Notes from my visit to a firm that supplies flying toys to a large toy maker. The toy maker reopens prices every year, and our customer passes that on.

They want a radio-controlled flapping-wing bird toy. A beginner throws it from the hand in a park and steers it round. Volume is 100,000 a year.

What it has to do:
- Throttle and left-right steering from their existing 2.4 GHz transmitter, at 20 m. The child must be able to see when the radio has linked.
- 14 g ready to fly. Light birds fly slowly and land softly.
- A 3.7 V supply, rated 1.7 W at full power, and 0.14 h (8.4 min) of full power on a charge.
- Recharged within 30 min from their 5 V lead. The lead ends in a keyed two-pin plug of 1.25 mm pitch. Children push it in with up to 20 N while the other hand holds the bird.
- It lies ready to fly in a tray of 310 x 260 mm, wherever the wings happen to stop.
- The flier can trim the climb without tools.
- Outdoor use, with nose-first falls on grass.
- EN 71-1, including the pull test on small parts.

Money: the works cost of the bird, without transmitter and lead, should stay under US$6.80. They expect to ask for about 3% off each year, so every extra tool and every minute at the bench will be questioned.

Our side: we are a toy moulder with hand assembly benches. Two limits to remember. The lightest stock that we mould needs walls of 3 mm, and the side cores in our tools travel only parallel to the tool's sides.

# The design

**1. What 14 g and 1.7 W leave for the drive**

Full power for 0.14 h at 1.7 W is 0.24 Wh, or 64 mAh at 3.7 V. I take a 70 mAh pouch cell of 2.1 g. A larger one eats the mass target.

The motor is a 6 x 15 mm coreless one of 1.8 g, giving 0.4 mN m at 20,000 rpm. Geared 23 to 1, that is 9.2 mN m at the cranks. I count on 7 after losses, at 14.5 beats a second.

Each beat delivers 0.007 x 2π = 0.044 J. Two rockers swing 28.5 degrees out and back, 2 rad together, so each needs 22 mN m on average. For the moment when the wings turn round I design for twice that, 45 mN m. The other load that I work out is the 20 N plug; the fall on the beak is left to a test.

**2. Four wings that clap, on two crossed rockers**

A single pair of wings is simpler, but it throws the light body up and down at every beat. I use four wings on two rockers that turn against each other. Each rocker carries the upper wing of one side and the lower wing of the other, so the vertical forces largely cancel.

Open, the spars stand 43 degrees above level and 15 below. After 28.5 degrees each, the two of a side close to about 1 degree. They lie 3.6 mm apart fore and aft, so they come together without touching.

The spars are 1 mm carbon rods pressed 7 mm into acetal rockers. The two sockets of a rocker lie 28 degrees out of line, and our side cores travel only parallel to the tool's sides, so the sockets are drilled after moulding.

**3. 23 to 1 inside a narrow body**

One stage from an 8-tooth pinion would need 184 teeth, a 55 mm wheel at module 0.3. Two stages, 46/8 and 36/9, keep the largest wheel at 14 mm.

One crank pin on the middle plane would drive the two sides out of step. Two equal crank gears mesh with each other and run as mirror images. A quarter-pitch offset between pin and tooth lets one moulding serve both sides.

Crank radius 2.2 mm, link 12.4 mm and rocker arm 9 mm set the stroke, so no end stops are needed. Motor pinion and crank gears are acetal; the reduction gear between them is nylon.

**4. A pivot pin held at one end**

Both rockers turn on one pin pressed into the gear frame. A front support would need a bridge round both links, so the pin stands free.

At the worst end of the stroke the link's lever is 8.3 mm, so it carries 45 / 8.3 = 5.4 N. Both links push the same way, leaning slightly, so together they give 10.6 N upright, 9.15 mm ahead of the shoulder. That is 97 N mm, or 290 MPa in the 1.5 mm shank before the corner's own stress rise. The pin is hardened 420 steel.

The frame is 30% glass-filled nylon, which holds the gear centres better than plain nylon. It cracks under a heavy press, so its pin holes are only 0.01 mm under size.

**5. Steering without a servo**

Even a very small servo weighs over a gram and costs more than a coil. I hang the rudder on a yoke with a 3 x 3 mm magnet inside a 0.25 g coil. With both magnets that makes under 0.5 g.

A second magnet, 6.5 mm ahead of the hinge, draws the rudder back to the middle. The yoke's bar stops on the coil holder at about 28 degrees, just past the 25 wanted. The hinge pins are 304 steel, which hardly disturbs the magnet.

**6. Films that stay slack enough to flap**

Each film is one sheet of 0.012 mm polyester from tip to tip, taped to one spar of each rocker. Its middle hooks on two fixed pegs. A pleat on each side of the middle gives the slack that the moving spars need. Adhesive rings strengthen the holes, and glued buttons hold them down.

**7. A body that takes the fall**

The skin is roughly 10,000 mm². In 0.8 mm solid polystyrene it would weigh about 8.4 g and dent or crack. Moulded bead foam at our 3 mm wall comes to about 4.2 g, an estimate, and it cushions. The beak is solid foam.

Air enters by a vent under the motor and leaves through the hatch round the links.

**8. A tail cut from sheet**

Tailplane (1 mm), fin and rudder (1.2 mm) are polystyrene foam sheet; tailplane and fin slot into each other. Two tabs in the tailplane are creased up by 10 degrees and can be bent by hand for trim. A blade on the tail mount lies in the body's seam and squares the tail to the wings. A 1.3 mm carbon rod joins it to the frame.

**9. Board, plug and leads**

One board stands in the seam, with switch and socket at a flat on the belly. The socket is a two-pin PicoBlade header with a soldered ear on each side. A tab 12 mm wide, glued over 3.3 mm on both faces, takes the plug: 20 N / 79 mm² = 0.25 MPa, without counting the board's feet.

All leads are soldered, as plugs weigh too much. The lamps' leads run through two clips on the right flank, clear of the gears. The rudder's enamelled pair leaves through a groove in the seam and follows the keel. Two lamps in the eyes show the radio link.

**Making**
- Frame, rockers, links, gears, buttons, tail mount, coil holder and yoke: injection moulded, with 0.6 degrees of draft on the deep walls of frame and coil holder. At 100,000 a year the tools pay.
- Body halves and beak: moulded bead foam, 2 degrees of draft on the larger openings.
- Films and tail sheets: cut flat.
- Pins: cold headed, with a shoulder or head that stops them at depth. One short pin serves six places.
- Board: 0.4 mm glass epoxy, its parts placed and reflowed.
- Bought: motor, cell, coil, magnets, rods, tape, rings, tip caps, lamps, charge socket.

**Assembly**
1. Build the actuator, then the tail.
2. Slide the reduction gear into the frame from below and pin it. Add motor, cranks, rockers, links and spine.
3. Solder everything to the board, the cell last, and test the radio.
4. Lay it all in the right half, glue on the left half, then the beak.
5. Tape the films to their spars on a flat template, push the spars home, hook the films on and glue the buttons.

The body is glued for good. Service is charging and trimming only.

**Check against the brief**
- Mass 14 g: missed. I estimate 16 g before leads and glue; the foam's density is the cause. Before release the body's 30 cm³ must go from 0.14 to 0.04 g/cm³, which saves 3 g and leaves 1 g for leads and glue. Whether such light beads fill our 3 mm wall and bear the plug must be tried, and the balance worked out again.
- 3.7 V supply: met by the cell. Power 1.7 W: not met until the current limit works and the draw has been measured. Left alone, the bird would draw 0.48 A at full throttle, or 1.78 W, so the controller's program, which is still to be written, is to hold it to 0.45 A: 3.7 V x 0.45 A = 1.67 W. That costs a little thrust; the loads in section 1 are reckoned without the limit, on the safe side. Level flight takes 1.2 W.
- Run time 0.14 h: to be tested. 0.07 / 0.45 = 0.156 h leaves 11% for a cold or ageing cell; without the limit it would be 0.146 h, or 4%.
- Charge within 30 min: met by calculation. 70 mAh at 245 mA is 17 min, about 20 with the taper.
- Plug: to be tested, both its fit in the 1.25 mm socket, as the brief gives only its pitch and key, and the 20 N push in foam.
- Tray 310 x 260 mm: met, 279 mm with spars level and 231 mm long.
- Throttle, steering and 20 m range: to be tested, with a quarter-wave aerial. First the buyer must give us the transmitter's radio protocol, so that we can check that our receiver chip can speak it.
- Link visible: to be tested. The eye lamps are there, but the controller's program that lights them is still to be written.
- Trim without tools: the creased tabs bend by hand; their effect is to be tested in flight.
- Outdoor use and falls on grass: to be tested.
- EN 71-1: missed at the rudder. Coil and yoke cage the rudder's magnet, but the foam fin, which shuts in the second one, would tear in the pull test. This must be solved before sale. Both magnets must become ferrite ones with a flux index below 50 kG²mm², so that a torn-off piece cannot pinch a child's gut; they have about a third of the strength, so coil and centring must be worked out anew. Beak, wing buttons, tip guards and eye lamps have yet to be pulled too; any that comes off needs a firmer seat.
- US$6.80: not costed. The magnetic rudder, the shared crank gear, link and short pin, and the die-cut tail serve it. Parts, tools and bench minutes must be priced before release, and with them where 3% a year could come from, which is open too.

The lighter foam and the ferrite magnets are not in the model yet: it still has the 0.14 g/cm³ foam and the stronger magnets with their present coil and centring.

Weak spots: the pivot pin's shoulder needs a fatigue test. The motor sheds about 0.65 W inside foam, so its temperature must be measured. The bird balances at an estimated 43% of the root chord and has its tabs up; both are to be tried in flight.

design.py (build123d, millimetres) builds the pieces and their assembly, and ends with product, the parts list, where each made piece names the folder of its shop programs. Its other words: bodies: what moves as one, the first standing still; joins: how the copies of a body hold; joints: a tree, each at 0 in the pose drawn; flexible: thin and springy; stops: copies that meet at the end of a range; loops: pins that close a linkage; couples: gears, screws, belts and cables; cables: drawn only; order: each copy with the way it comes from, and how far; show: about six seconds of the product at work; slings: cloth or cord fast to two bodies; limbs: a latch, tab or flap that bends as part of its piece; yearly: how many are made in a year; spec: the ratings, loads, sizes and flows of such a product; drives: what moves each axis; balances: it walks, flies, swims or balances; tolerances: datums, sizes and fits that matter, by piece. Part 1 of 2:

FILE: design.py
"""Radio-controlled four-wing flapping bird: two crossed rockers, twin cranks, magnetic rudder.

The beak points to -y and the left wing to +x. Places on the bird are measured from the wing pivot,
in the plane of the front spars; places on the tail from the tailplane's root, along and square to it.
"""

import functools
import math

from build123d import *


def sin(a):
    return math.sin(math.radians(a))


def cos(a):
    return math.cos(math.radians(a))


def tan(a):
    return math.tan(math.radians(a))


def polar(r, a, about=(0, 0)):
    return (about[0] + r * cos(a), about[1] + r * sin(a))


def other_side(at):
    return (-at[0], at[1])


def bearing(a, b):
    return math.degrees(math.atan2(b[1] - a[1], b[0] - a[0]))


PIVOT_HEIGHT = 38.4  # over the floor
DRAFT = 0.6  # small mouldings
FOAM_DRAFT, SHUT_OFF = 2, 4  # the second where the mould's halves meet in an opening
PLAY = 0.1  # end float
RUN = 0.05  # play of the running bores, which are greased
PRESS = 0.05  # of pins, spars and the motor's shaft in unfilled plastic
FRAME_PRESS = 0.01  # glass-filled nylon cracks under more; the knurl grips
GLUE = 0.1  # play of glued seats
LEAD_IN, MOUTH = 0.15, 0.3  # chamfers of running bores, and of sockets and forks

WING_REACH = 139
UPPER_ANGLE, LOWER_ANGLE = 43, -15
SPAR_D = 1
REAR_SPAR_Y = 3.6
FILM = 0.012
FILM_ROOT, FILM_TIP = 15, 136  # along the spar
NOTCH_Y, NOTCH_R = 12, 6  # round the rockers
ROOT_CHORD = 96
SAG_LINE = (Vector(FILM_TIP, 8.5), Vector(8.5, ROOT_CHORD))  # the film is taut up to this line from tip to root
TRAILING_START, TRAILING_ARCS = 100, [(65, 26), (165, 32)]  # bearing; radius and sweep; a third arc ends at the root
LAND_Z, LAND_HALF = 0.5, 3.2  # the films' middles lie flat on each other, close to the pivot's axis
UPPER_PLEAT, LOWER_PLEAT, PLEAT_R = 75, -50, 1  # beside that, each film has its slack: 0.4 to 1.3 mm a side all through the stroke
SAG_R, UPPER_SAG, LOWER_SAG = 14, 70, 30  # the free part hangs
PEG_Y = (16.5, 90.5)
PATCH_D, PATCH_T = 6, 0.1
TAPE, TAPE_LAP, TAPE_CLOSE = 0.03, 4.6, 2.4
GUARD_D, GUARD_END = 1.6, 0.4

# Rockers and links
ROCKER_REACH, ARM_D, SOCKET_D, SOCKET_DEPTH = 13, 3, 2.3, 7  # an arm tapers from the hub to its socket
HUB_D, HUB_L = 3.8, 4.4
WEB, WEB_HEIGHT, WEB_REACH = 0.9, 2.8, 10.5
ROCKER_ARM = 9
BOSS_D, BOSS_TAPER, LUG_T = 2.3, 3, 2.2  # the link's boss grows toward its root
LINK_LENGTH, LINK_T, LINK_W, LINK_EYE = 12.4, 1.2, 1.3, 2.9
LINK_Y = -2.2  # rear face

# Headed pins: journal, knurled shank and its length. The shoulder between them stops on the seat and sets the end float
PIVOT_PIN, AXLE_PIN, SHORT_PIN = (1.7, 1.5, 4.6), (1.5, 1.2, 3.4), (1.3, 1, 2.2)  # the pivot pin stands free, and both links bend it at every beat
LONG_PIN_SEAT, LONG_PIN_D = 1.2, 1  # this one is knurled under its head, which stops on the frame
PIN_HEAD_LAP, PIN_HEAD_T, PIN_POINT = 0.3, 0.4, 0.3

# Gear train, 23 to 1
MODULE, PRESSURE_ANGLE, BACKLASH = 0.3, 20, 0.06
PINION_TEETH, WHEEL_TEETH, STEP_TEETH, CRANK_TEETH = 8, 46, 9, 36
SHIFT, STUB = 0.4, 0.9  # profile shift and addendum of both pinions, in modules
MESH_CLOSER = 0.02  # under load the gears float apart on their pins
CRANK_R, CRANK_DROP = 2.2, 15
CRANK_Y, CRANK_T = -1.2, 1.6  # front face, face width
CRANK_HUB_D, CRANK_HUB_L = 3, 3.7
GEAR_WEB, WHEEL_WEB, GEAR_RIM, GEAR_BLEND = 0.8, 0.6, 0.7, 0.25
STEP_ANGLE = 235  # from the left crank to the reduction gear
WHEEL_Y, WHEEL_T, STEP_HUB_D, STEP_NOSE = 6.5, 1.2, 2.1, 0.3
PINION_T, PINION_BAND = 2.4, 0.03  # its bore is held so close each way, as only the press drives it

# Motor
MOTOR_D, MOTOR_L, MOTOR_CAP = 6, 15, 1.5
SHAFT_D, SHAFT_L = 0.8, 3.1
ROTOR_D = 4.8

# Gear frame
PLATE_Y, PLATE_T, STRIP_W, RIB_T, RIB_H = 8.2, 1, 4, 0.85, 1.6  # the rear plate
GEAR_PLATE_T, AXLE_BOSS_D, BOSS_PROUD = 0.9, 3, 0.3  # the bosses stand proud, so that only the gears' hubs can rub
BOX_TOP, BOX_FLOOR, BOX_NOSE, BOX_WALL, BOX_BLEND = 1.4, -13, (-2.4, -7.5), 0.8, 0.4  # the nose slopes under the rear rocker
WINDOW_AT, WINDOW_D = (2.3, -10.2), 3.2
HOOD_Z, HOOD_WALL, HOOD_SLOT, BRIDGE_T, LUG_D = (-21, -23.6), 0.9, 4, 1.2, 2.8  # the reduction gear's front bearing
STEP_BOSS_L = 3  # its rear one
TUBE_D, TUBE_END = 3.4, 11.6
SEAT_WALL, SEAT_L, SEAT_HOLE = 0.8, 4, 4

# Spine, wing pegs and tail mount
SPINE_D, SPINE_Z, SPINE_SEAT, SLEEVE_D, SOCKET_END = 1.3, -2.6, 9, 2.7, 18.5
POST_D, PEG_D, PEG_H = 2.6, 1.4, 1.2
BUTTON_D, BUTTON_T = 3.8, 1.9
KEY_T, KEY_L, KEY_Z = 0.7, 8, (-5.2, -9.6)  # the mount's blade between the body halves
MOUNT_WALL, FOOT_HALF, FOOT_S, JAW_H = 0.6, 2.4, (3, 28), (5.5, 2.5)
CHEEK = 0.7  # of the actuator's forks

# Body: y, top, bottom, half width, height of the widest line
BODY_ROWS = [
    (-33.5, -19, -26, 3, -22),
    (-31.5, -14.6, -27.5, 5.5, -19),
    (-28, -10, -29.2, 8.5, -16.5),
    (-23, -6, -30.2, 11.2, -15.5),
    (-16, -3.7, -30.8, 13.6, -15.2),
    (-8, -3.5, -31.6, 15.1, -15.2),
    (-1, -3.8, -33.8, 15.9, -15.8),
    (7, -4, -36.2, 16.6, -16.5),
    (16, -4, -37.4, 17, -16.8),
    (26, -4, -37.5, 17.2, -16.5),
    (36, -4, -36.3, 16.8, -15),
    (46, -4, -33.6, 16, -13.8),
    (56, -4, -29.5, 14.3, -12.3),
    (66, -4, -24, 11.6, -10.5),
    (77, -4, -17.5, 8.2, -8.6),
    (89, -4, -11, 4.7, -7),
]
BACK_FULLNESS, BELLY_FULLNESS = 2.6, 2.1  # 2 is an ellipse
BODY_WALL = 3
BODY_END = 88
ROOM_Y, ROOM_FULLNESS = (-23.5, 72.5), 2.75  # the room's back is fuller than the skin's, which evens the wall at the shoulders
FACE_AT, FACE_TILT = (-30, -23.3), 19  # the beak's seat
EYE_AT, EYE_SIZE, EYE_RISE = (11, -14.5, -15), (10, 4.8), 0.6
CHEEK_R, CHEEK_TURN = 130, 19  # the hollow round the eye
HATCH_Y, HATCH_HALF, HATCH_NECK, HATCH_Z = (-5.2, 5.6), 10.5, 4.3, -12  # the opening for the links, and its neck for the frame; cooling air leaves here
DOWELS, DOWEL_D, DOWEL_L = [(-27.2, -17), (76, -8.8)], 3.2, 2.5
VENT_Y, VENT_HALF = (13, 27), 3  # lets air in under the motor
CLIP_Y, CLIP_Z, CLIP_X, CLIP_W, CLIP_SLIT = (-4, 11), -25.5, 7.5, 3.6, 1  # keep the lamps' leads on the right flank, away from the gears
CRADLE_Y, CRADLE_HALF = (70, 86), 3  # the spine is glued into it, close to the tail
LEAD_WAY, LEAD_D = (Vector(70, -12.5), Vector(83, -16.5)), 1.4  # for the rudder's leads

# Beak: ahead of the face, top, bottom, half width, height of the widest line
BEAK_ROWS = [(0, 6.8, -6.3, 6, 1.5), (1.8, 6.2, -6.25, 4.9, 1.2), (3.6, 4.7, -6.2, 3.6, 0.2), (5, 2.4, -6.15, 2.3, -1.6), (5.9, -0.8, -6.05, 1.3, -3.6), (6.3, -3.6, -5.7, 0.6, -4.8)]
BEAK_FULLNESS = (2.2, 1.7)
BEAK_PEG, BEAK_PEG_UP, BEAK_PEG_L = (4.8, 3.2), -0.5, 2.5  # oval and off the middle, so that the beak fits one way

# Lamps, cell and board
LAMP_D, LAMP_FLANGE_D, LAMP_FLANGE_T, LAMP_L, LAMP_SEAT_X = 3, 3.8, 1, 5.2, 7.2
LEG_LAP, LEG_PITCH, LEG_SIZE = 2, 2.54, 0.5  # the two lamps are soldered leg to leg
CELL_SIZE, CELL_AT, CELL_SEAT = (12, 22, 6), (24.5, -10.2), 12
BOARD_L, BOARD_H, BOARD_T = 30, 15, 0.4
TONGUE_L, TONGUE_H = 17, 2.5  # carries switch and charge socket out to the flat on the belly
BOARD_FOOT, TAB_FROM, TAB_H = 1.4, 3, 3.5  # bare feet and a bare tab, which lie in a rebate between the halves and take the plug's push
BOARD_AT, BOARD_TILT = (50.4, -28.1), 22
PORT_HALF, PORT_PLAY = 4.3, 0.3
HEADER_SIZE, HEADER_WALL, HEADER_PITCH, HEADER_PIN = (4.25, 4.2, 3.4), 0.5, 1.25, 0.4  # the charge socket: width, depth, height
HEADER_EARS, HEADER_KEY = (7.25, 2, 0.3), (1.1, 0.6)  # the ears are soldered down and take the plug's push; place and width of the slots for its ribs
LEAD_PITCH = 2
POWER_WIRE, FINE_WIRE, COIL_WIRE = 0.6, 0.4, 0.2  # over the insulation: AWG 30, AWG 34, enamelled
LEAD_HOLES = {"cell": (-2.95, 3.5, 0), "motor": (-13.5, 3.4, 90), "coil": (13.6, 3.2, 90), "eyes": (-0.9, 13.4, 180), "aerial": (13.6, 7.85, 0)}  # first hole, way to the second

# Tail: along the tailplane, square to it, corner radius
TAIL_Z, TAIL_PITCH = -9, 15
SHEET, PLANE_SHEET = 1.2, 1  # fin and rudder; tailplane
TAIL_CHORD, TAIL_LAP = 104, 40
TAILPLANE = [(4.5, 0.3, 0), (66, TAIL_CHORD, 12), (13, TAIL_CHORD, 2), (5.5, 75, 2)]  # x, along
ELEVATOR_X, ELEVATOR_HINGE, ELEVATOR_ANGLE, CREASE_R, SLIT = (16.5, 42.5), 86, 10, 3, 0.5
HINGE_S, HINGE_GAP = 85, 0.5
FIN_NOSE = 13
FIN_TOP = [(FIN_NOSE, 8, 4), (36, 10, 60), (HINGE_S - HINGE_GAP, 18, 1.5)]
KEEL = [(HINGE_S - HINGE_GAP, -19.5, 3), (73, -25, 14), (54, -20.5, 5), (51, -16, 1), (42, -16.3, 20), (32.5, -14.8, 3), (29.5, -11.6, 1), (19, -12.2, 20), (9.5, -10.3, 3),
        (6, -7.9, 1), (-5.5, -7.2, 1), (-5.5, -4.2, 0), (-0.6, -2.8, 0)]
RUDDER = [(HINGE_GAP, 17, 1), (33, 25, 7), (27.5, 4.5, 40), (13, -15, 5), (HINGE_GAP, -14, 1)]  # from the hinge
RUDDER_THROW = 25

# Rudder actuator, from the hinge
COIL_D, COIL_BORE, COIL_L, MAGNET_D, MAGNET_T = 7, 5, 3, 3, 3
CUP_D, CUP_ROOM, CUP_FLOOR = 8.6, 2.6, 0.6
CUP_SLOT, CUP_SLOT_X = 1, 2.9  # for the coil's leads
PIVOT_BOSS_H, PIVOT_BOSS_D, YOKE_T, YOKE_EYE, YOKE_EYE_D = 6, 2.4, 1, 1.45, 2.7
FORK_L, FORK_H = 5.5, 5
CENTRING_D, CENTRING_T, NEST_WALL = 3, 1, 0.6  # a second magnet ahead of the first draws the rudder to the middle
CENTRING_AHEAD = 6.5  # of the hinge; much closer, it would draw one pole of the first round to itself
NEST_LAP = 1.7  # of the fork on the fin, ahead of the nest; it ends short of the tailplane
YOKE_BAR, YOKE_BAR_T, RING_D, RING_W = 2.4, 1.2, 4.3, 1.2

# Sizes that follow from those above
CRANK_AT = (MODULE * CRANK_TEETH / 2, -CRANK_DROP)
STEP_AT = polar(MODULE * ((CRANK_TEETH + STEP_TEETH) / 2 + SHIFT) - MESH_CLOSER, STEP_ANGLE, CRANK_AT)
MOTOR_AT = (0, STEP_AT[1] - math.sqrt((MODULE * (WHEEL_TEETH + PINION_TEETH) / 2) ** 2 - STEP_AT[0] ** 2))
MOTOR_Y = PLATE_Y + PLATE_T
SEAT_R = (MOTOR_D + GLUE / 2) / 2 + SEAT_WALL
CRANK_SPAN = math.hypot(*CRANK_AT)


def arm_angle(reach):
    """The left link pin's bearing from the pivot, when it is so far from its crank's axle."""
    return bearing((0, 0), CRANK_AT) + math.degrees(math.acos((ROCKER_ARM**2 + CRANK_SPAN**2 - reach**2) / (2 * ROCKER_ARM * CRANK_SPAN)))


STROKE = arm_angle(LINK_LENGTH + CRANK_R) - arm_angle(LINK_LENGTH - CRANK_R)  # 28 degrees
LINK_TOP = polar(ROCKER_ARM, arm_angle(LINK_LENGTH - CRANK_R))
CRANK_ANGLE = bearing(LINK_TOP, CRANK_AT)  # bottom dead centre
LINK_FOOT = polar(CRANK_R, CRANK_ANGLE, CRANK_AT)
TIMING = 90 / CRANK_TEETH  # a quarter pitch between pin and tooth lets one gear serve both sides
LINK_PIN_Y, SHORT_JOURNAL = LINK_Y - LINK_T - PLAY, LINK_T + 2 * PLAY
AXLE_Y, AXLE_JOURNAL = CRANK_Y - PLAY, CRANK_HUB_L + 2 * PLAY
PIVOT_JOURNAL = 2 * HUB_L + 3 * PLAY
PIVOT_PIN_Y = (REAR_SPAR_Y - PIVOT_JOURNAL) / 2
GEAR_PLATE_Y = AXLE_Y + AXLE_JOURNAL + BOSS_PROUD
BRIDGE_Y = CRANK_Y - STEP_NOSE - PLAY  # rear face
LONG_PIN_Y = PLATE_Y + STEP_BOSS_L
LONG_PIN = LONG_PIN_Y - BRIDGE_Y + BRIDGE_T + PIN_POINT
SPINE_Y = (SOCKET_END - SPINE_SEAT, BODY_END + SPINE_SEAT)
SPAR_ROOT, SOCKET_BORE = ROCKER_REACH - SOCKET_DEPTH, SPAR_D - PRESS
DRILL_POINT = SOCKET_BORE / 2 / tan(59)
POST_TOP, BUTTON_Z = LAND_Z - PATCH_T, LAND_Z + 2 * FILM + PATCH_T
PEG_HOLE = PEG_D + GLUE
YOKE_FLOAT = (SHORT_JOURNAL - YOKE_T) / 2
YOKE_H = PIVOT_BOSS_H + YOKE_FLOAT + YOKE_T
NOTCH_H = YOKE_H + YOKE_FLOAT + PIN_HEAD_T + 0.5
NEST = CENTRING_D + GLUE
NEST_MOUTH = CENTRING_AHEAD + NEST / 2
GRIP = SHEET + GLUE
LAMP_LEGS = LAMP_SEAT_X - LAMP_FLANGE_T + LEG_LAP / 2

FACE = Plane((0, *FACE_AT), x_dir=(1, 0, 0), z_dir=(0, -cos(FACE_TILT), -sin(FACE_TILT)))
BOARD = Plane((-BOARD_T - GLUE / 2, *BOARD_AT), x_dir=(0, cos(BOARD_TILT), sin(BOARD_TILT)), z_dir=(1, 0, 0))
TAIL = Pos(0, BODY_END, TAIL_Z) * Rot(TAIL_PITCH, 0, 0)
MOUNT_TAIL = Plane(Pos(0, -BODY_END, -SPINE_Z) * TAIL)  # the tailplane, as the tail mount sees it


def across(y):
    """The plane across the bird at y; it looks forward."""
    return Plane.XZ.offset(-y)


def rounded(corners):
    """A face from corners (x, y, radius)."""
    with BuildSketch() as outline:
        with BuildLine():
            Polyline([c[:2] for c in corners], close=True)
        make_face()
        for x, y, r in corners:
            if r:
                fillet(outline.vertices().sort_by_distance((x, y, 0))[0], r)
    return outline.sketch


# Body


def half_oval(top, bottom, half, widest, fullness, lap, lean):
    """Points from the top to the bottom of a half section; it starts lap beyond the seam and leans in from there."""
    points = []
    for a in range(0, 181, 15):
        n, high = (fullness[0], top - widest) if a < 90 else (fullness[1], widest - bottom)
        r = (abs(cos(a)) ** n + abs(sin(a)) ** n) ** (-1 / n)
        x = (half + lap) * r * sin(a) - lap
        points.append((x, widest + (high - x * tan(lean)) * r * cos(a)))
    return points


def half_loft(rows, back_fullness):
    """The left half of a smooth body through rows, flat at the seam."""
    with BuildPart() as half:
        for y, *row in rows:
            points = half_oval(*row, (back_fullness, BELLY_FULLNESS), 0.5, FOAM_DRAFT)
            with BuildSketch(across(y)):
                with BuildLine():
                    Spline(points, tangents=[(1, -tan(FOAM_DRAFT)), (-1, -tan(FOAM_DRAFT))])
                    Line(points[-1], points[0])
                make_face()
        loft()
        split(bisect_by=Plane.YZ, keep=Keep.TOP)
    return half.part


def belly_flat(inward=0):
    """The flat round switch and socket; it looks into the body."""
    return Plane(BOARD.from_local_coords((0, inward - TONGUE_H)), z_dir=BOARD.y_dir - BOARD.z_dir * tan(SHUT_OFF))


def cheek_ball(more=0):
    out = Vector(cos(CHEEK_TURN), -sin(CHEEK_TURN), 0)
    return Pos(Vector(EYE_AT) + out * CHEEK_R) * Sphere(CHEEK_R + more)


@functools.cache
def body_skin():
    """The left half's outside, solid."""
    outer, cheek = half_loft(BODY_ROWS, BACK_FULLNESS), cheek_ball()
    eye = Plane(EYE_AT, x_dir=(sin(CHEEK_TURN), cos(CHEEK_TURN), 0), z_dir=(cos(CHEEK_TURN), -sin(CHEEK_TURN), 0))
    with BuildPart() as skin:
        add(outer)
        add(cheek, mode=Mode.SUBTRACT)
        split(bisect_by=FACE, keep=Keep.BOTTOM)
        split(bisect_by=Plane((0, BODY_END, 0), z_dir=(tan(DRAFT), 1, 0)), keep=Keep.BOTTOM)
        split(bisect_by=belly_flat(), keep=Keep.TOP)
        for height, less in ((-EYE_RISE, 0), (EYE_RISE, 3 * EYE_RISE)):
            with BuildSketch(eye.offset(height)):
                Ellipse((EYE_SIZE[0] + 1) / 2 - less * 0.8, (EYE_SIZE[1] + 1) / 2 - less * 0.5)
        loft()
        with BuildSketch(Plane.YZ):
            with Locations((sum(CRADLE_Y) / 2, SPINE_Z)):
                Rectangle(CRADLE_Y[1] - CRADLE_Y[0], BODY_WALL, align=(Align.CENTER, Align.MAX))
        extrude(amount=CRADLE_HALF, taper=FOAM_DRAFT)
    return skin.part


def room_rows():
    """The body's rows, less the wall."""
    rows = []
    for before, row, after in zip(BODY_ROWS[1:], BODY_ROWS[2:], BODY_ROWS[3:]):
        top, bottom, half = (BODY_WALL * math.hypot(1, (after[i] - before[i]) / (after[0] - before[0])) for i in (1, 2, 3))
        rows.append((row[0], row[1] - top, row[2] + bottom, row[3] - half, row[4]))
    return rows


@functools.cache
def body_hollow(side):
    """All that the core takes out of a half, drawn on the left: the room less its posts, and the openings."""
    skin, room, cheek = body_skin(), half_loft(room_rows(), ROOM_FULLNESS), cheek_ball(BODY_WALL)
    wide, seam, outline = max(row[3] for row in BODY_ROWS), BOARD.offset(-BOARD.origin.X), rounded(board_corners())
    with BuildPart() as openings:
        for start, end, half in ((*HATCH_Y, HATCH_HALF), (0, MOTOR_Y + HATCH_NECK * tan(FOAM_DRAFT), HATCH_NECK)):
            with BuildSketch(Plane.YZ):
                with Locations((start, HATCH_Z)):
                    Rectangle(end - start, -HATCH_Z, align=Align.MIN)
            extrude(amount=half, taper=FOAM_DRAFT)
        for y, length, z, thick in ((PLATE_Y, PLATE_T + RIB_H + GLUE, (0, HATCH_Z), RIB_T), (BODY_END - KEY_L - 2 * MOUTH, 2 * KEY_L, (KEY_Z[0] + GLUE / 2, KEY_Z[1] - GLUE / 2), KEY_T)):
            with BuildSketch(Plane.YZ):  # the frame's rib and the tail mount's blade lie in the seam, which sets the tail square to the wings
                with Locations((y, z[1])):
                    Rectangle(length, z[0] - z[1], align=Align.MIN)
            extrude(amount=(thick + GLUE) / 2)
        with BuildSketch(across(CRADLE_Y[0])):
            with Locations((0, SPINE_Z)):
                Circle((SPINE_D + GLUE) / 2)
        extrude(amount=CRADLE_Y[0] - CRADLE_Y[1])
        with BuildSketch(seam):  # for the switch and the 1.25 mm PicoBlade charge plug
            RectangleRounded(TONGUE_L + 2 * PORT_PLAY, 4 * TONGUE_H, PORT_PLAY)
        extrude(amount=PORT_HALF, taper=FOAM_DRAFT)
        with BuildSketch(Plane.YZ):
            with Locations((VENT_Y[0], MOTOR_AT[1])):
                Rectangle(VENT_Y[1] - VENT_Y[0], wide, align=(Align.MIN, Align.MAX))
        extrude(amount=VENT_HALF, taper=FOAM_DRAFT)
        with BuildSketch(Plane.YZ):
            with Locations(EYE_AT[1:]):
                Circle((LAMP_D + GLUE) / 2 + wide * tan(DRAFT))
        extrude(amount=wide, taper=DRAFT)
        with BuildSketch(Plane.YZ):
            SlotCenterPoint((LEAD_WAY[0] + LEAD_WAY[1]) / 2, LEAD_WAY[1], LEAD_D)
        extrude(amount=LEAD_D / 2)
        with BuildSketch(FACE):
            with Locations((0, BEAK_PEG_UP)):
                SlotOverall(BEAK_PEG[0] + GLUE, BEAK_PEG[1] + GLUE, rotation=90)
        extrude(amount=-BEAK_PEG_L - MOUTH)
        if side > 0:
            with BuildSketch(Plane.YZ):
                with Locations(*DOWELS):
                    Circle((DOWEL_D + GLUE) / 2)
            extrude(amount=DOWEL_L + 0.3, taper=FOAM_DRAFT)
        else:
            with BuildSketch(seam):  # the board's rebate
                add(outline)
                offset(amount=GLUE)
            extrude(amount=BOARD_T + GLUE)
        add(skin, mode=Mode.INTERSECT)
    saddle_y = PLATE_Y + SEAT_L - BODY_WALL / 2
    with BuildPart() as saddle:  # under the frame's motor seat; the can stands free behind it
        with BuildSketch(Plane.YZ):
            with Locations((saddle_y, MOTOR_AT[1] - SEAT_R / 2)):
                Rectangle(BODY_WALL, wide / 2, align=(Align.CENTER, Align.MAX))
        extrude(amount=wide, taper=-DRAFT)
        with BuildSketch(across(saddle_y)):
            with Locations(MOTOR_AT):
                Circle(SEAT_R + GLUE)
        extrude(amount=BODY_WALL, both=True, mode=Mode.SUBTRACT)
    with BuildPart() as hollow:
        add(room)
        add(cheek, mode=Mode.SUBTRACT)
        split(bisect_by=Plane((0, ROOM_Y[0], 0), z_dir=(-tan(FOAM_DRAFT), 1, 0)), keep=Keep.TOP)
        split(bisect_by=Plane((0, ROOM_Y[1], 0), z_dir=(tan(FOAM_DRAFT), 1, 0)), keep=Keep.BOTTOM)
        split(bisect_by=belly_flat(BODY_WALL), keep=Keep.TOP)
        add(saddle.part, mode=Mode.SUBTRACT)
        with BuildSketch(Plane.YZ.offset(LAMP_SEAT_X)):
            with Locations(EYE_AT[1:]):
                Circle(LAMP_D / 2 + BODY_WALL)
        extrude(amount=wide, taper=-FOAM_DRAFT, mode=Mode.SUBTRACT)
        with BuildSketch(Plane.YZ):  # flat seat for the cell
            with Locations((CELL_AT[0], CELL_AT[1] + (CELL_SIZE[2] + GLUE) / 2)):
                Rectangle(CELL_SEAT, BODY_WALL, align=(Align.CENTER, Align.MIN))
        extrude(amount=wide, taper=-DRAFT, mode=Mode.SUBTRACT)
        with BuildSketch(seam):  # a keel under the back grips the board's tab
            with Locations((TAB_FROM, BOARD_H + 2 * GLUE)):
                Rectangle(BOARD_L / 2 - TAB_FROM, BOARD_H, align=Align.MIN)
        extrude(amount=BODY_WALL + (BOARD_T + 3 * GLUE) * (side < 0), mode=Mode.SUBTRACT)
        if side < 0:
            with BuildSketch(Plane.YZ.offset(CLIP_X)):
                with Locations(*[(y, CLIP_Z + way * (CLIP_SLIT + CLIP_W) / 2) for y in CLIP_Y for way in (1, -1)]):
                    Rectangle(CLIP_W, CLIP_W)
            extrude(amount=wide / 2, taper=-DRAFT, mode=Mode.SUBTRACT)
        add(openings.part)
    return hollow.part


def body_half(side):
    skin, hollow = body_skin(), body_hollow(side)
    with BuildPart() as half:
        add(skin)
        add(hollow, mode=Mode.SUBTRACT)
        if side < 0:
            with BuildSketch(Plane.YZ):
                with Locations(*DOWELS):
                    Circle(DOWEL_D / 2)
            extrude(amount=-DOWEL_L, taper=FOAM_DRAFT)
            mirror(about=Plane.YZ, mode=Mode.REPLACE)
    return half.part


def make_left_body_half():
    return body_half(1)


def make_right_body_half():
    return body_half(-1)


def make_beak():
    """Solid foam, as it meets things first; z = 0 is its seat."""
    with BuildPart() as beak:
        for ahead, *row in BEAK_ROWS:
            left = half_oval(*row, BEAK_FULLNESS, 0, 0)[::2]
            with BuildSketch(Plane.XY.offset(ahead)):
                with BuildLine():
                    Spline(left + [(-x, y) for x, y in left[-2:0:-1]], periodic=True)
                make_face()
        loft()
        with BuildSketch():
            with Locations((0, BEAK_PEG_UP)):
                SlotOverall(*BEAK_PEG, rotation=90)
        extrude(amount=-BEAK_PEG_L, taper=FOAM_DRAFT)
    return beak.part


# Wings

SAG_WAY = (SAG_LINE[0] - SAG_LINE[1]).normalized().rotate(Axis.Z, 90)


def film_pleat(angle, pleat):
    """The length of the pleat's steep side, how far along a spar the pleat ends, and the underside's distance from the spar's axis."""
    under = SPAR_D / 2 if angle > 0 else -SPAR_D / 2 - FILM
    r, back = math.copysign(PLEAT_R + FILM / 2, angle), pleat - angle
    x, z = LAND_HALF + r * sin(pleat), land_z(angle) + FILM / 2 + r * (1 - cos(pleat))
    steep = (under + FILM / 2 + x * sin(angle) - z * cos(angle) - r * (1 - cos(back))) / sin(back)
    return steep, x * cos(angle) + z * sin(angle) + steep * cos(back) + r * sin(back), under


def land_z(angle):
    """The underside of a film's middle."""
    return LAND_Z + FILM * (angle > 0)


def trailing_edge():
    """Of the flat film."""
    with BuildLine() as edge:
        end, way = SAG_LINE[0], polar(1, TRAILING_START)
        for radius, sweep in TRAILING_ARCS:
            arc = JernArc(end, way, radius, sweep)
            end, way = arc @ 1, arc % 1
        TangentArc(end, SAG_LINE[1], tangent=way)
    return edge.wire()


def hung(point, sag):
    """Where a point of the flat film lies in plan once the slack part hangs."""
    flat = max((point - SAG_LINE[0]).dot(SAG_WAY), 0)
    curl = min(math.degrees(flat / (SAG_R + FILM / 2)), sag)
    return point + SAG_WAY * (SAG_R * sin(curl) + (flat - math.radians(curl) * (SAG_R + FILM / 2)) * cos(sag) - flat)


def film_panel(root, spar_y, sag):
    """One wing, level, with its underside on z = 0: the skin of a form that has its plan and its sag."""
    flat = trailing_edge()
    edge = [hung(flat @ (k / 48), sag) for k in range(49)]
    with BuildPart() as form:
        with BuildSketch(Plane(SAG_LINE[0], x_dir=SAG_WAY, z_dir=SAG_WAY.cross(Vector(0, 0, 1)))):
            with BuildLine():
                curl = CenterArc((0, -SAG_R), SAG_R, 90, -sag)
                slope = PolarLine(curl @ 1, ROOT_CHORD, -sag)
                Polyline(slope @ 1, (-ROOT_CHORD, (slope @ 1).Y), (-ROOT_CHORD, 0), curl @ 0)
            make_face()
        extrude(amount=2 * WING_REACH, both=True)
        with BuildSketch():
            with BuildLine():
                Polyline(edge[-1], (root, ROOT_CHORD), (root, NOTCH_Y), (FILM_ROOT, NOTCH_Y), (FILM_ROOT, spar_y), (FILM_TIP, spar_y), edge[0])
                Spline(edge)
            make_face()
            fillet(vertices().sort_by_distance((FILM_ROOT, NOTCH_Y, 0))[0], NOTCH_R)
        extrude(amount=2 * ROOT_CHORD, both=True, mode=Mode.INTERSECT)
    return Solid.thicken(Shell(form.faces().filter_by(lambda f: f.normal_at().Z > 0.1)), FILM)


def film(angle, pleat, sag, left_y, right_y):
    """One sheet from tip to tip, as it hangs between its two spars."""
    steep, root, under = film_pleat(angle, pleat)
    left, right = (Rot(0, -angle, 0) * Pos(0, 0, under) * film_panel(root, y, sag) for y in (left_y, right_y))
    right = right.mirror(Plane.YZ)
    with BuildPart() as sheet:
        with BuildSketch(across(NOTCH_Y)):
            with BuildLine():
                ends = []
                for skin in (0, FILM):
                    outside = FILM - skin if angle > 0 else skin
                    land = Line((0, land_z(angle) + skin), (LAND_HALF, land_z(angle) + skin))
                    rise = JernArc(land @ 1, (1, 0), PLEAT_R + outside, pleat)
                    wall = PolarLine(rise @ 1, steep, pleat)
                    ends.append(JernArc(wall @ 1, wall % 1, PLEAT_R + FILM - outside, angle - pleat) @ 1)
                Line(*ends)
                mirror(about=Plane.YZ)
            make_face()
        extrude(amount=NOTCH_Y - ROOT_CHORD)
        add([left, right])
        with Locations(*[(0, y) for y in PEG_Y]):
            Cylinder(PEG_HOLE / 2, 10, mode=Mode.SUBTRACT)
    return sheet.part


UPPER_FILM = (UPPER_ANGLE, UPPER_PLEAT, UPPER_SAG, REAR_SPAR_Y, 0)
LOWER_FILM = (LOWER_ANGLE, LOWER_PLEAT, LOWER_SAG, 0, REAR_SPAR_Y)


def make_upper_film():
    return film(*UPPER_FILM)


def make_lower_film():
    return film(*LOWER_FILM)


def rod(d, length):
    with BuildPart() as part:
        with BuildSketch():
            Circle(d / 2)
        extrude(amount=length)
    return part.part


def make_spar():
    return rod(SPAR_D, WING_REACH - SPAR_ROOT)


def make_hem_tape():
    """Folded round the spar and stuck to both faces of the film, which lies toward +y and runs off along +x."""
    r = (SPAR_D + FILM) / 2
    leave = -90 + 2 * math.degrees(math.atan((r - FILM) / TAPE_CLOSE))
    with BuildPart() as tape:
        with BuildSketch():
            with BuildLine():
                inner, outer = (CenterArc((0, FILM / 2), size, 90, 270 + leave) for size in (r, r + TAPE))
                back, belly = SPAR_D / 2 + FILM, SPAR_D / 2
                Polyline(inner @ 0, (TAPE_LAP, back), (TAPE_LAP, back + TAPE), outer @ 0)
                Polyline(inner @ 1, (TAPE_CLOSE, belly), (TAPE_LAP, belly), (TAPE_LAP, belly - TAPE), (TAPE_CLOSE + TAPE / 4, belly - TAPE), outer @ 1)
            make_face()
        extrude(amount=(FILM_TIP - FILM_ROOT) / 2, both=True)
    return tape.part


def make_tip_guard():
    with BuildPart() as guard:
        with BuildSketch():
            Circle(GUARD_D / 2)
        extrude(amount=WING_REACH - FILM_TIP + GUARD_END)
        fillet(guard.edges().sort_by(Axis.Z)[-1], GUARD_END)
        with BuildSketch():
            Circle(SPAR_D / 2 + 0.01)
        extrude(amount=WING_REACH - FILM_TIP, mode=Mode.SUBTRACT)
    return guard.part


def make_root_patch():
    """Stuck round a hole of a film."""
    with BuildPart() as patch:
        with BuildSketch():
            Circle(PATCH_D / 2)
            Circle(PEG_HOLE / 2, mode=Mode.SUBTRACT)
        extrude(amount=PATCH_T)
    return patch.part


def wing_peg():
    """A post on a sleeve of the spine, whose axis is z = 0, and the peg on which both films hook."""
    with BuildPart() as peg:
        with BuildSketch():
            Circle(POST_D / 2)
        extrude(amount=POST_TOP - SPINE_Z, taper=DRAFT)
        with BuildSketch():
            Circle(PEG_D / 2)
        extrude(amount=BUTTON_Z + PEG_H - SPINE_Z)
        chamfer(peg.edges().sort_by(Axis.Z)[-1], MOUTH)
    return peg.part


def make_wing_button():
    """A cap that holds films and patches down on the post; z = 0 is its underside."""
    with BuildPart() as button:
        with BuildSketch():
            Circle(BUTTON_D / 2)
        extrude(amount=BUTTON_T)
        fillet(button.edges().sort_by(Axis.Z)[-1], BUTTON_T / 2)
        with BuildSketch():
            Circle(PEG_HOLE / 2)
        extrude(amount=PEG_H + PLAY, mode=Mode.SUBTRACT)
    return button.part


# Wing drive


def rocker_arms(side):
    """Bearings of the lower and the upper arm, seen from the front; side is 1 if the lower arm is the left one."""
    return (LOWER_ANGLE, 180 - UPPER_ANGLE) if side > 0 else (180 - LOWER_ANGLE, UPPER_ANGLE)


def socket_plane(angle, r):
    return Plane((*polar(r, angle), 0), z_dir=(*polar(1, angle), 0))


def bore_mouth(part, d, z):
    """The rims of the bores of that diameter, at that height."""
    return part.edges().filter_by(GeomType.CIRCLE).filter_by(lambda e: abs(e.radius - d / 2) < 0.001 and abs(e.arc_center.Z - z) < 0.001)


def rocker(side, spar_y, hub_y, boss_back, drilled=True):
    """z = 0 is the plane of its spars, +z is forward."""
    arms, pin = rocker_arms(side), (side * LINK_TOP[0], LINK_TOP[1])
    boss_front, hub_front = spar_y - LINK_Y - PLAY, spar_y - hub_y
    with BuildPart() as part:
        for length in (hub_front, hub_front - HUB_L):
            with BuildSketch():
                Circle(HUB_D / 2)
            extrude(amount=length, taper=DRAFT)
        with BuildSketch():  # rib on the arms
            for arm in arms:
                Polygon(polar(WEB_HEIGHT, 90 + side * (LOWER_ANGLE - UPPER_ANGLE) / 2 + side * 15), polar(WEB_REACH, arm + math.copysign(7.5, cos(arm))), polar(WEB_REACH, arm), (0, 0), align=None)
        extrude(amount=WEB / 2, both=True)
        with BuildSketch():  # lug under the lower arm, spreading toward the hub
            Polygon(polar(BOSS_D / 2, arms[0] - side * 130, pin), polar(BOSS_D / 2 - 0.2, arms[0], pin), polar(WEB_REACH - 0.6, arms[0]), polar(ARM_D, arms[0]), align=None)
        extrude(amount=LUG_T / 2, both=True)
        for arm in arms:
            with Locations(socket_plane(arm, 0)):
                Cone(ARM_D / 2, SOCKET_D / 2, ROCKER_REACH, align=(Align.CENTER, Align.CENTER, Align.MIN))
        for length in (boss_front, -boss_back):
            with BuildSketch():
                with Locations(pin):
                    Circle(BOSS_D / 2 + boss_front * tan(BOSS_TAPER))
            extrude(amount=length, taper=BOSS_TAPER)
        with BuildSketch():
            Circle((PIVOT_PIN[0] + RUN) / 2)
        extrude(amount=HUB_L, both=True, mode=Mode.SUBTRACT)
        chamfer(bore_mouth(part, PIVOT_PIN[0] + RUN, hub_front), LEAD_IN)
        with BuildSketch(Plane.XY.offset(boss_front)):
            with Locations(pin):
                Circle((SHORT_PIN[1] - PRESS) / 2)
        extrude(amount=-SHORT_PIN[2] - MOUTH, mode=Mode.SUBTRACT)
        for arm in arms if drilled else ():
            with Locations(socket_plane(arm, SPAR_ROOT)):  # drilled, as side cores draw only square to the mould
                Cylinder(SOCKET_BORE / 2, SOCKET_DEPTH, align=(Align.CENTER, Align.CENTER, Align.MIN), mode=Mode.SUBTRACT)
                Cone(0, SOCKET_BORE / 2, DRILL_POINT, align=(Align.CENTER, Align.CENTER, Align.MAX), mode=Mode.SUBTRACT)
            with Locations(socket_plane(arm, ROCKER_REACH)):
                Cone(SOCKET_BORE / 2, SOCKET_BORE / 2 + MOUTH, MOUTH, align=(Align.CENTER, Align.CENTER, Align.MAX), mode=Mode.SUBTRACT)
    return part.part


def make_front_rocker(drilled=True):
    return rocker(1, 0, PIVOT_PIN_Y + PLAY, REAR_SPAR_Y, drilled)


def make_rear_rocker(drilled=True):
    return rocker(-1, REAR_SPAR_Y, PIVOT_PIN_Y + HUB_L + 2 * PLAY, SOCKET_D / 2, drilled)


def make_link():
    with BuildPart() as link:
        with BuildSketch():
            with Locations((LINK_LENGTH / 2, 0)):
                Rectangle(LINK_LENGTH, LINK_W)
            with Locations((0, 0), (LINK_LENGTH, 0)):
                Circle(LINK_EYE / 2)
            fillet(vertices().filter_by(lambda v: abs(abs(v.Y) - LINK_W / 2) < 0.01), 1)
            with Locations((0, 0), (LINK_LENGTH, 0)):
                Circle((SHORT_PIN[0] + RUN) / 2, mode=Mode.SUBTRACT)
        extrude(amount=LINK_T)
        chamfer([edge for z in (0, LINK_T) for edge in bore_mouth(link, SHORT_PIN[0] + RUN, z)], LEAD_IN)
    return link.part


def gear_outline(teeth, shift=0.0, addendum=1.0, turn=0.0):
    """Involute teeth; the first is centred on the bearing turn."""
    pitch_r = MODULE * teeth / 2
    base, tip, root = pitch_r * cos(PRESSURE_ANGLE), pitch_r + MODULE * (addendum + shift), pitch_r + MODULE * (shift - 1.25)
    thick = MODULE * (math.pi / 2 + 2 * shift * tan(PRESSURE_ANGLE)) - BACKLASH / 2

    def half_angle(r):
        involute = [math.tan(a) - a for a in (math.radians(PRESSURE_ANGLE), math.acos(min(base / r, 1)))]
        return math.degrees(thick / (2 * pitch_r) + involute[0] - involute[1])

    start = max(base, root)
    flank = (start, (start + tip) / 2, tip)
    with BuildSketch() as outline:
        with BuildLine():
            for k in range(teeth):
                a = turn + k * 360 / teeth
                for way in (-1, 1):
                    ThreePointArc([polar(r, a + way * half_angle(r)) for r in flank])
                    if start > root:
                        Line(*[polar(r, a + way * half_angle(start)) for r in (root, start)])
                Line(*[polar(tip, a + way * half_angle(tip)) for way in (-1, 1)])
                Line(polar(root, a + half_angle(start)), polar(root, a + 360 / teeth - half_angle(start)))
        make_face()
    return outline.sketch


def meshed(angle, teeth, mate_teeth, way):
    """The bearing of a tooth of the mate, which lies toward way, if the gear has a tooth at angle."""
    return way + 180 + 180 / mate_teeth + (way - angle) * teeth / mate_teeth


def make_crank_gear():
    """z = 0 is the front face; the crank lies along +x."""
    teeth = gear_outline(CRANK_TEETH, turn=TIMING)
    boss_h = CRANK_Y - LINK_Y - PLAY
    with BuildPart() as gear:
        extrude(teeth, amount=CRANK_T, dir=(0, 0, -1))
        with BuildSketch(Plane.XY.offset(-GEAR_WEB)):
            Circle(MODULE * (CRANK_TEETH / 2 - 1.25) - GEAR_RIM)
        extrude(amount=-CRANK_T, mode=Mode.SUBTRACT)
        fillet(gear.edges().filter_by(GeomType.CIRCLE).filter_by_position(Axis.Z, -GEAR_WEB - 0.01, -GEAR_WEB + 0.01), GEAR_BLEND)
        with BuildSketch():
            Circle(CRANK_HUB_D / 2)
        extrude(amount=-CRANK_HUB_L, taper=DRAFT)
        with BuildSketch(Plane.XY.offset(boss_h)):
            with Locations((CRANK_R, 0)):
                Circle(BOSS_D / 2 + 0.1)
        extrude(amount=-boss_h - CRANK_T)
        with BuildSketch():  # room for the axle's head
            Circle(AXLE_PIN[0] / 2 + PIN_HEAD_LAP + PLAY)
        extrude(amount=boss_h, mode=Mode.SUBTRACT)
        with BuildSketch():
            Circle((AXLE_PIN[0] + RUN) / 2)
            with Locations((CRANK_R, 0)):
                Circle((SHORT_PIN[1] - PRESS) / 2)
        extrude(amount=CRANK_HUB_L, both=True, mode=Mode.SUBTRACT)
        chamfer(bore_mouth(gear, AXLE_PIN[0] + RUN, 0), LEAD_IN)
    return gear.part


def make_reduction_gear():
    """z = 0 is the front face of its pinion.."""
    pinion, wheel = gear_outline(STEP_TEETH, SHIFT, STUB), gear_outline(WHEEL_TEETH, -SHIFT)
    wheel_z, length = CRANK_Y - WHEEL_Y, PLATE_Y - PLAY - CRANK_Y
    with BuildPart() as gear:
        extrude(pinion, amount=-wheel_z, dir=(0, 0, -1))
        extrude(Pos(0, 0, wheel_z) * wheel, amount=WHEEL_T, dir=(0, 0, -1))
        with BuildSketch(Plane.XY.offset(wheel_z - WHEEL_WEB)):
            Circle(MODULE * (WHEEL_TEETH / 2 - 1.25 - SHIFT) - GEAR_RIM)
        extrude(amount=-WHEEL_T, mode=Mode.SUBTRACT)
        with BuildSketch(Plane.XY.offset(STEP_NOSE)):
            Circle(STEP_HUB_D / 2)
        extrude(amount=-length - STEP_NOSE)
        fillet(gear.edges().filter_by(GeomType.CIRCLE).filter_by_position(Axis.Z, wheel_z - WHEEL_WEB - 0.01, wheel_z - WHEEL_WEB + 0.01), GEAR_BLEND)
        with BuildSketch():
            Circle((LONG_PIN_D + RUN) / 2)
        extrude(amount=length, both=True, mode=Mode.SUBTRACT)
        chamfer(bore_mouth(gear, LONG_PIN_D + RUN, -length), LEAD_IN)
    return gear.part


def make_motor_pinion():
    teeth = gear_outline(PINION_TEETH, SHIFT, STUB)
    with BuildPart() as pinion:
        extrude(teeth, amount=PINION_T, dir=(0, 0, -1))
        with BuildSketch():
            Circle((SHAFT_D - PRESS) / 2)
        extrude(amount=-PINION_T, mode=Mode.SUBTRACT)
        chamfer([edge for z in (0, -PINION_T) for edge in bore_mouth(pinion, SHAFT_D - PRESS, z)], LEAD_IN)
    return pinion.part


def pin_profile(upper, upper_d, lower_d, lower):
    """Radius and height, from the top of the head round to the point; z = 0 is under the head."""
    head, length = upper_d / 2 + PIN_HEAD_LAP, upper + lower
    return [(0, PIN_HEAD_T), (head - PIN_HEAD_T / 2, PIN_HEAD_T), (head, PIN_HEAD_T / 2), (head, 0), (upper_d / 2, 0), (upper_d / 2, -upper), (lower_d / 2, -upper),
            (lower_d / 2, PIN_POINT - length), (lower_d / 2 - PIN_POINT * tan(30), -length), (0, -length)]


def pin(*sizes):
    with BuildPart() as part:
        with BuildSketch(Plane.XZ):
            with BuildLine():
                Polyline(pin_profile(*sizes), close=True)
            make_face()
        revolve(axis=Axis.Z)
    return part.part


def make_pivot_pin():
    return pin(PIVOT_JOURNAL, *PIVOT_PIN)


def make_long_pin():
    return pin(STEP_BOSS_L, LONG_PIN_SEAT, LONG_PIN_D, LONG_PIN - STEP_BOSS_L)


def make_crank_axle():
    return pin(AXLE_JOURNAL, *AXLE_PIN)


def make_short_pin():
    return pin(SHORT_JOURNAL, *SHORT_PIN)


def gear_way():
    """The room between the frame's plates and in its hood, open below: the reduction gear goes in through it."""
    deep = 2 * CRANK_DROP
    with BuildPart() as way:
        with BuildSketch(Plane.XY.offset(BOX_FLOOR)):
            with Locations((0, GEAR_PLATE_Y + GEAR_PLATE_T)):
                Rectangle(deep, PLATE_Y - GEAR_PLATE_Y - GEAR_PLATE_T, align=(Align.CENTER, Align.MIN))
        extrude(amount=-deep, taper=-DRAFT)
        with BuildSketch(across(BRIDGE_Y)):
            with Locations(STEP_AT):
                Circle(HOOD_SLOT / 2)
                Trapezoid(HOOD_SLOT + 2 * deep * tan(DRAFT), deep, 90 - DRAFT, align=(Align.CENTER, Align.MAX))
        extrude(amount=BRIDGE_Y - WHEEL_Y)
    return way.part

def make_gear_frame():
    """An A-shaped box under the pivot joins two plates. The front one carries both cranks and the reduction gear's front bearing, the rear one its other bearing and the motor."""
    cranks = (CRANK_AT, other_side(CRANK_AT))
    boss_y, tube_y, boss_r = AXLE_Y + AXLE_JOURNAL, PIVOT_PIN_Y + PIVOT_JOURNAL, AXLE_BOSS_D / 2
    hood_half, hood_l, box_half = HOOD_SLOT / 2 + HOOD_WALL, GEAR_PLATE_Y - BRIDGE_Y + BRIDGE_T, CRANK_AT[0] + boss_r
    way, peg = gear_way(), wing_peg()
    lean, wall = (box_half - BOX_TOP) / -BOX_FLOOR, BOX_WALL + (PLATE_Y - GEAR_PLATE_Y) * tan(DRAFT)
    gable = rounded([(BOX_TOP, 0, 0), (-BOX_TOP, 0, 0), (-box_half, BOX_FLOOR - PLAY, 0), (box_half, BOX_FLOOR - PLAY, 0)])
    left = [(BOX_TOP - lean * z - wall * math.hypot(1, lean), z, BOX_BLEND) for z in (SPINE_Z, BOX_FLOOR + wall)]
    inside = rounded([(-x, z, r) for x, z, r in left] + left[::-1])
    with BuildPart() as frame:
        with BuildSketch(across(PLATE_Y)):  # box
            add(gable)
        extrude(amount=PLATE_Y - GEAR_PLATE_Y, taper=DRAFT)
        split(bisect_by=Plane((0, tube_y + PLAY, BOX_NOSE[0]), z_dir=(0, BOX_NOSE[0] - BOX_NOSE[1], GEAR_PLATE_Y - tube_y - PLAY)))
        with BuildSketch(across(GEAR_PLATE_Y)):  # front plate
            Polygon((box_half - 0.1, BOX_FLOOR + 0.2), (0.1 - box_half, BOX_FLOOR + 0.2), (0.1 - box_half, CRANK_AT[1] - 0.5), (STEP_AT[0] - hood_half, HOOD_Z[1]), (STEP_AT[0] + hood_half, HOOD_Z[1]), (box_half - 0.1, CRANK_AT[1] - 0.5), align=None)
        extrude(amount=-GEAR_PLATE_T)
        with BuildSketch(across(GEAR_PLATE_Y)):  # hood round the pinion
            with Locations((STEP_AT[0], sum(HOOD_Z) / 2)):
                Rectangle(2 * hood_half, HOOD_Z[0] - HOOD_Z[1])
        extrude(amount=hood_l, taper=DRAFT)
        with BuildSketch(across(BRIDGE_Y)):
            with Locations(STEP_AT):
                Circle(LUG_D / 2)
        extrude(amount=BRIDGE_T)
        with BuildSketch(across(GEAR_PLATE_Y)):  # room for the left crank
            with Locations(CRANK_AT):
                Circle(MODULE * (CRANK_TEETH / 2 + 1) + PLAY)
        extrude(amount=hood_l, taper=-DRAFT, mode=Mode.SUBTRACT)
        with BuildSketch(across(PLATE_Y)):  # rear plate
            add(gable)
            with Locations((0, BOX_FLOOR)):
                Rectangle(STRIP_W, BOX_FLOOR - MOTOR_AT[1], align=(Align.CENTER, Align.MAX))
        extrude(amount=-PLATE_T)
        with BuildSketch(across(MOTOR_Y)):
            with Locations((0, SPINE_Z)):
                Rectangle(RIB_T, SPINE_Z - MOTOR_AT[1], align=(Align.CENTER, Align.MAX))
        extrude(amount=-RIB_H, taper=DRAFT)
        for at, d, end in (((0, 0), TUBE_D, TUBE_END), ((0, SPINE_Z), SLEEVE_D, SOCKET_END), (STEP_AT, LUG_D, LONG_PIN_Y), (MOTOR_AT, 2 * SEAT_R, PLATE_Y + SEAT_L)):
            with BuildSketch(across(PLATE_Y)):
                with Locations(at):
                    Circle(d / 2 + (end - PLATE_Y) * tan(DRAFT))
            extrude(amount=PLATE_Y - end, taper=DRAFT)
        with BuildSketch(across(PLATE_Y)):  # web between the pivot's tube and the spine's sleeve
            Rectangle(2 * BOX_TOP, -SPINE_Z, align=(Align.CENTER, Align.MAX))
        extrude(amount=PLATE_Y - TUBE_END, taper=DRAFT)
        with BuildSketch(across(PLATE_Y)):
            Circle(TUBE_D / 2 + (TUBE_END - PLATE_Y) * tan(DRAFT))
        extrude(amount=PLATE_Y - tube_y)
        with Locations((0, PEG_Y[0], SPINE_Z)):
            add(peg)
        add(way, mode=Mode.SUBTRACT)
        with BuildSketch(across(boss_y)):  # crank bosses, solid with the box's corners
            with Locations(*cranks):
                Circle(boss_r - 0.1)
                Rectangle(AXLE_BOSS_D - 0.2, BOX_FLOOR + 0.2 - CRANK_AT[1], align=(Align.CENTER, Align.MIN))
        extrude(amount=-AXLE_PIN[2] - PLAY)
        with BuildSketch(across(PLATE_Y)):
            add(inside)
        extrude(amount=PLATE_Y - boss_y, taper=-DRAFT, mode=Mode.SUBTRACT)
        with BuildSketch(across(PLATE_Y)):  # windows beside the rib
            with Locations(WINDOW_AT, other_side(WINDOW_AT)):
                Circle(WINDOW_D / 2)
        extrude(amount=-PLATE_T, mode=Mode.SUBTRACT)
        for at, d, start, end in (
            ((0, 0), PIVOT_PIN[1] - FRAME_PRESS, tube_y, tube_y + PIVOT_PIN[2] + PLAY),
            *[(at, AXLE_PIN[1] - FRAME_PRESS, boss_y, WHEEL_Y) for at in cranks],
            (STEP_AT, LONG_PIN_D - FRAME_PRESS, BRIDGE_Y - BRIDGE_T, BRIDGE_Y),
            (STEP_AT, LONG_PIN_SEAT - FRAME_PRESS, PLATE_Y, LONG_PIN_Y),
            ((0, SPINE_Z), SPINE_D + GLUE, SPINE_Y[0], SOCKET_END),
            (MOTOR_AT, SEAT_HOLE, PLATE_Y, MOTOR_Y),
            (MOTOR_AT, MOTOR_D + GLUE / 2, MOTOR_Y, PLATE_Y + SEAT_L),
        ):
            with BuildSketch(across(start)):
                with Locations(at):
                    Circle(d / 2)
            extrude(amount=start - end, mode=Mode.SUBTRACT)
        for d in (SPINE_D + GLUE, MOTOR_D + GLUE / 2):
            chamfer(frame.edges().filter_by(GeomType.CIRCLE).filter_by(lambda e: abs(e.radius - d / 2) < 0.001).sort_by(Axis.Y)[-1], MOUTH)
    return frame.part


def make_motor():
    """The can and its end cap; z = 0 is the front face."""
    with BuildPart() as can:
        with BuildSketch():
            Circle(MOTOR_D / 2)
        extrude(amount=-MOTOR_L)
        chamfer(can.edges().filter_by(GeomType.CIRCLE), 0.2)
        with BuildSketch(Plane.XY.offset(-MOTOR_CAP)):
            Circle(ROTOR_D / 2 + PLAY)
        extrude(amount=2 * MOTOR_CAP - MOTOR_L, mode=Mode.SUBTRACT)
        with BuildSketch():
            Circle(SHAFT_D / 2 + 0.02)
        extrude(amount=MOTOR_CAP / 2 - MOTOR_L, mode=Mode.SUBTRACT)
    return can.part


def make_motor_rotor():
    with BuildPart() as rotor:
        with BuildSketch(Plane.XY.offset(SHAFT_L)):
            Circle(SHAFT_D / 2)
        extrude(amount=MOTOR_CAP / 2 + PLAY - MOTOR_L - SHAFT_L)
        with BuildSketch(Plane.XY.offset(-MOTOR_CAP - PLAY)):
            Circle(ROTOR_D / 2)
        extrude(amount=2 * (MOTOR_CAP + PLAY) - MOTOR_L)
    return rotor.part


# Spine and tail


def make_spine():
    return rod(SPINE_D, SPINE_Y[1] - SPINE_Y[0])


def fin_slot(height):
    """In the tail mount, open aft, above and below."""
    with BuildPart() as slot:
        with BuildSketch(MOUNT_TAIL.offset(-PLANE_SHEET)):
            with Locations((0, FIN_NOSE - GLUE)):
                Rectangle(GRIP, FOOT_S[1], align=(Align.CENTER, Align.MIN))
        extrude(amount=height, taper=-DRAFT)
    return slot.part


def make_tail_mount():
    """From the spine's axis at the body's end. It keys into the body, carries the rear peg, stands on the tailplane and forks along the fin.."""
    side = Plane(MOUNT_TAIL.origin, x_dir=MOUNT_TAIL.y_dir, z_dir=(1, 0, 0))
    sole, nose = PLANE_SHEET / 2, FIN_NOSE - GLUE - 2 * MOUNT_WALL
    heel, toe = (MOUNT_TAIL.from_local_coords((0, s, sole)) for s in (FOOT_S[0], FIN_NOSE - MOUNT_WALL))
    slot, peg = fin_slot(2 * JAW_H[0]), wing_peg()
    with BuildPart() as mount:
        with BuildSketch(Plane.YZ):  # blade and web
            key_top, key_bottom = (z - SPINE_Z for z in KEY_Z)
            Polygon((0, 0), (0, key_top), (-KEY_L, key_top), (-KEY_L, key_bottom), (0, key_bottom), (0, heel.Z - heel.Y * tan(TAIL_PITCH)), (toe.Y, toe.Z), (toe.Y - MOUNT_WALL, 0), align=None)
        extrude(amount=KEY_T / 2, both=True)
        with BuildSketch(Plane.XZ):
            Circle(SLEEVE_D / 2)
        extrude(amount=-nose)
        with Locations((0, PEG_Y[1] - BODY_END, 0)):
            add(peg)
        with BuildSketch(side):  # foot
            with Locations((FOOT_S[0], sole)):
                Rectangle(FOOT_S[1] - FOOT_S[0], MOUNT_WALL, align=Align.MIN)
        extrude(amount=FOOT_HALF, both=True)
        with BuildSketch(side):  # jaws
            Polygon((nose, sole), (FOOT_S[1], sole), (FOOT_S[1], JAW_H[1]), (FIN_NOSE + 2, JAW_H[0]), (nose, JAW_H[0]), align=None)
        extrude(amount=GRIP / 2 + MOUNT_WALL + 0.05, both=True)
        add(slot, mode=Mode.SUBTRACT)
        with BuildSketch(Plane.XZ):
            Circle((SPINE_D + GLUE) / 2)
        extrude(amount=-SPINE_SEAT, mode=Mode.SUBTRACT)
        chamfer(mount.edges().filter_by(GeomType.CIRCLE).filter_by(lambda e: abs(e.radius - (SPINE_D + GLUE) / 2) < 0.001).sort_by(Axis.Y)[0], MOUTH)
        chamfer(mount.edges().filter_by(Axis.X).group_by(Axis.Y)[0], MOUTH)
    return mount.part


def tailplane_corners():
    """With the slot for the fin, and a slit on each side of each elevator."""
    slits = [(x + way * SLIT / 2, s, 0) for x in ELEVATOR_X[::-1] for way, s in ((1, TAIL_CHORD), (1, ELEVATOR_HINGE - 1), (-1, ELEVATOR_HINGE - 1), (-1, TAIL_CHORD))]
    left = [*TAILPLANE[:2], *slits, *TAILPLANE[2:], (GRIP / 2, TAILPLANE[-1][1], 0), (GRIP / 2, TAIL_LAP, 0)]
    return left + [(-x, s, r) for x, s, r in left[::-1]]


def make_tailplane():
    """With both elevators creased up."""
    outline = rounded(tailplane_corners())
    width, middle = ELEVATOR_X[1] - ELEVATOR_X[0], sum(ELEVATOR_X) / 2
    straight = TAIL_CHORD - ELEVATOR_HINGE - math.radians(ELEVATOR_ANGLE) * (CREASE_R + PLANE_SHEET / 2)
    with BuildPart() as tail:
        extrude(outline, amount=PLANE_SHEET / 2, both=True)
        with Locations((middle, ELEVATOR_HINGE), (-middle, ELEVATOR_HINGE)):
            Box(width, TAIL_CHORD, 2 * PLANE_SHEET, align=(Align.CENTER, Align.MIN, Align.CENTER), mode=Mode.SUBTRACT)
        for x in (middle, -middle):
            with BuildSketch(Plane.YZ.offset(x)):
                with BuildLine():
                    arcs = [CenterArc((ELEVATOR_HINGE, PLANE_SHEET / 2 + CREASE_R), r, -90, ELEVATOR_ANGLE) for r in (CREASE_R, CREASE_R + PLANE_SHEET)]
                    tips = [PolarLine(arc @ 1, straight, ELEVATOR_ANGLE) for arc in arcs]
                    Line(arcs[0] @ 0, arcs[1] @ 0)
                    Line(tips[0] @ 1, tips[1] @ 1)
                make_face()
            extrude(amount=(width - SLIT) / 2, both=True)
    return tail.part


def fin_corners():
    """Strake and scalloped keel, with the slot for the tailplane and the notch for the actuator."""
    edge, cup, slot = HINGE_S - HINGE_GAP, HINGE_S - CUP_ROOM - CUP_FLOOR - GLUE / 2, (PLANE_SHEET + GLUE) / 2
    nest = (NEST + GLUE) / 2 + NEST_WALL
    upper = [(edge, NOTCH_H, 0), (cup, NOTCH_H, 0.5), (cup, nest, 0.5), (HINGE_S - NEST_MOUTH - GLUE / 2, nest, 0)]
    notch = upper + [(s, -h, r) for s, h, r in upper[::-1]]
    return [*FIN_TOP, *notch, *KEEL, (0, -slot, 0), (TAIL_LAP, -slot, 0), (TAIL_LAP, slot, 0), (FIN_NOSE, slot, 0)]


def rudder_corners():
    bar = YOKE_BAR + YOKE_BAR_T + GLUE / 2
    return [*RUDDER, (HINGE_GAP, -NOTCH_H, 0), (bar, -NOTCH_H, 0.5), (bar, NOTCH_H, 0.5), (HINGE_GAP, NOTCH_H, 0)]


def foam_plate(corners):
    outline = rounded(corners)
    with BuildPart() as plate:
        extrude(outline, amount=SHEET / 2, both=True)
    return plate.part


def make_fin():
    return foam_plate(fin_corners())


def make_rudder():
    return foam_plate(rudder_corners())


def make_coil_holder():
    """The hinge is its z axis; the cup opens aft, and the fork in front takes the fin, which shuts the centring magnet in its nest."""
    back = -CUP_ROOM - CUP_FLOOR
    with BuildPart() as holder:
        for end in (COIL_L / 2, back):
            with BuildSketch(across(0)):
                Circle(CUP_D / 2)
            extrude(amount=-end, taper=DRAFT)
        with BuildSketch():
            Circle(PIVOT_BOSS_D / 2)
        extrude(amount=PIVOT_BOSS_H, both=True)
        with BuildSketch(across(back)):
            with Locations(*[(side * (GRIP + CHEEK) / 2, 0) for side in (1, -1)]):
                Rectangle(CHEEK, FORK_H)
        extrude(amount=back + NEST_MOUTH + NEST_LAP, taper=DRAFT)
        chamfer(holder.edges().filter_by(Axis.Z).group_by(Axis.Y)[0].sort_by(lambda e: abs(e.center().X))[:2], MOUTH)
        with BuildSketch(across(back)):
            Rectangle(GRIP + CHEEK, NEST + 2 * NEST_WALL)
        extrude(amount=back + NEST_MOUTH, taper=DRAFT)
        for start, end in ((NEST_MOUTH, NEST_MOUTH - NEST), (CUP_ROOM, NEST_MOUTH - NEST - NEST_WALL)):  # the nest, and the core behind its floor
            with BuildSketch(across(-start)):
                Rectangle(CENTRING_T + GLUE, NEST)
            extrude(amount=end - start, mode=Mode.SUBTRACT)
        for d, floor in ((COIL_D + GLUE, -COIL_L / 2), (COIL_BORE + 0.4, -CUP_ROOM)):
            with BuildSketch(across(floor)):
                Circle(d / 2)
            extrude(amount=-COIL_D, mode=Mode.SUBTRACT)
        with BuildSketch(across(back)):
            with Locations((CUP_SLOT_X, 0)):
                Rectangle(CUP_SLOT, CUP_SLOT)
        extrude(amount=back, mode=Mode.SUBTRACT)
        with BuildSketch():
            Circle((SHORT_PIN[1] - PRESS) / 2)
        extrude(amount=PIVOT_BOSS_H, both=True, mode=Mode.SUBTRACT)
    return holder.part
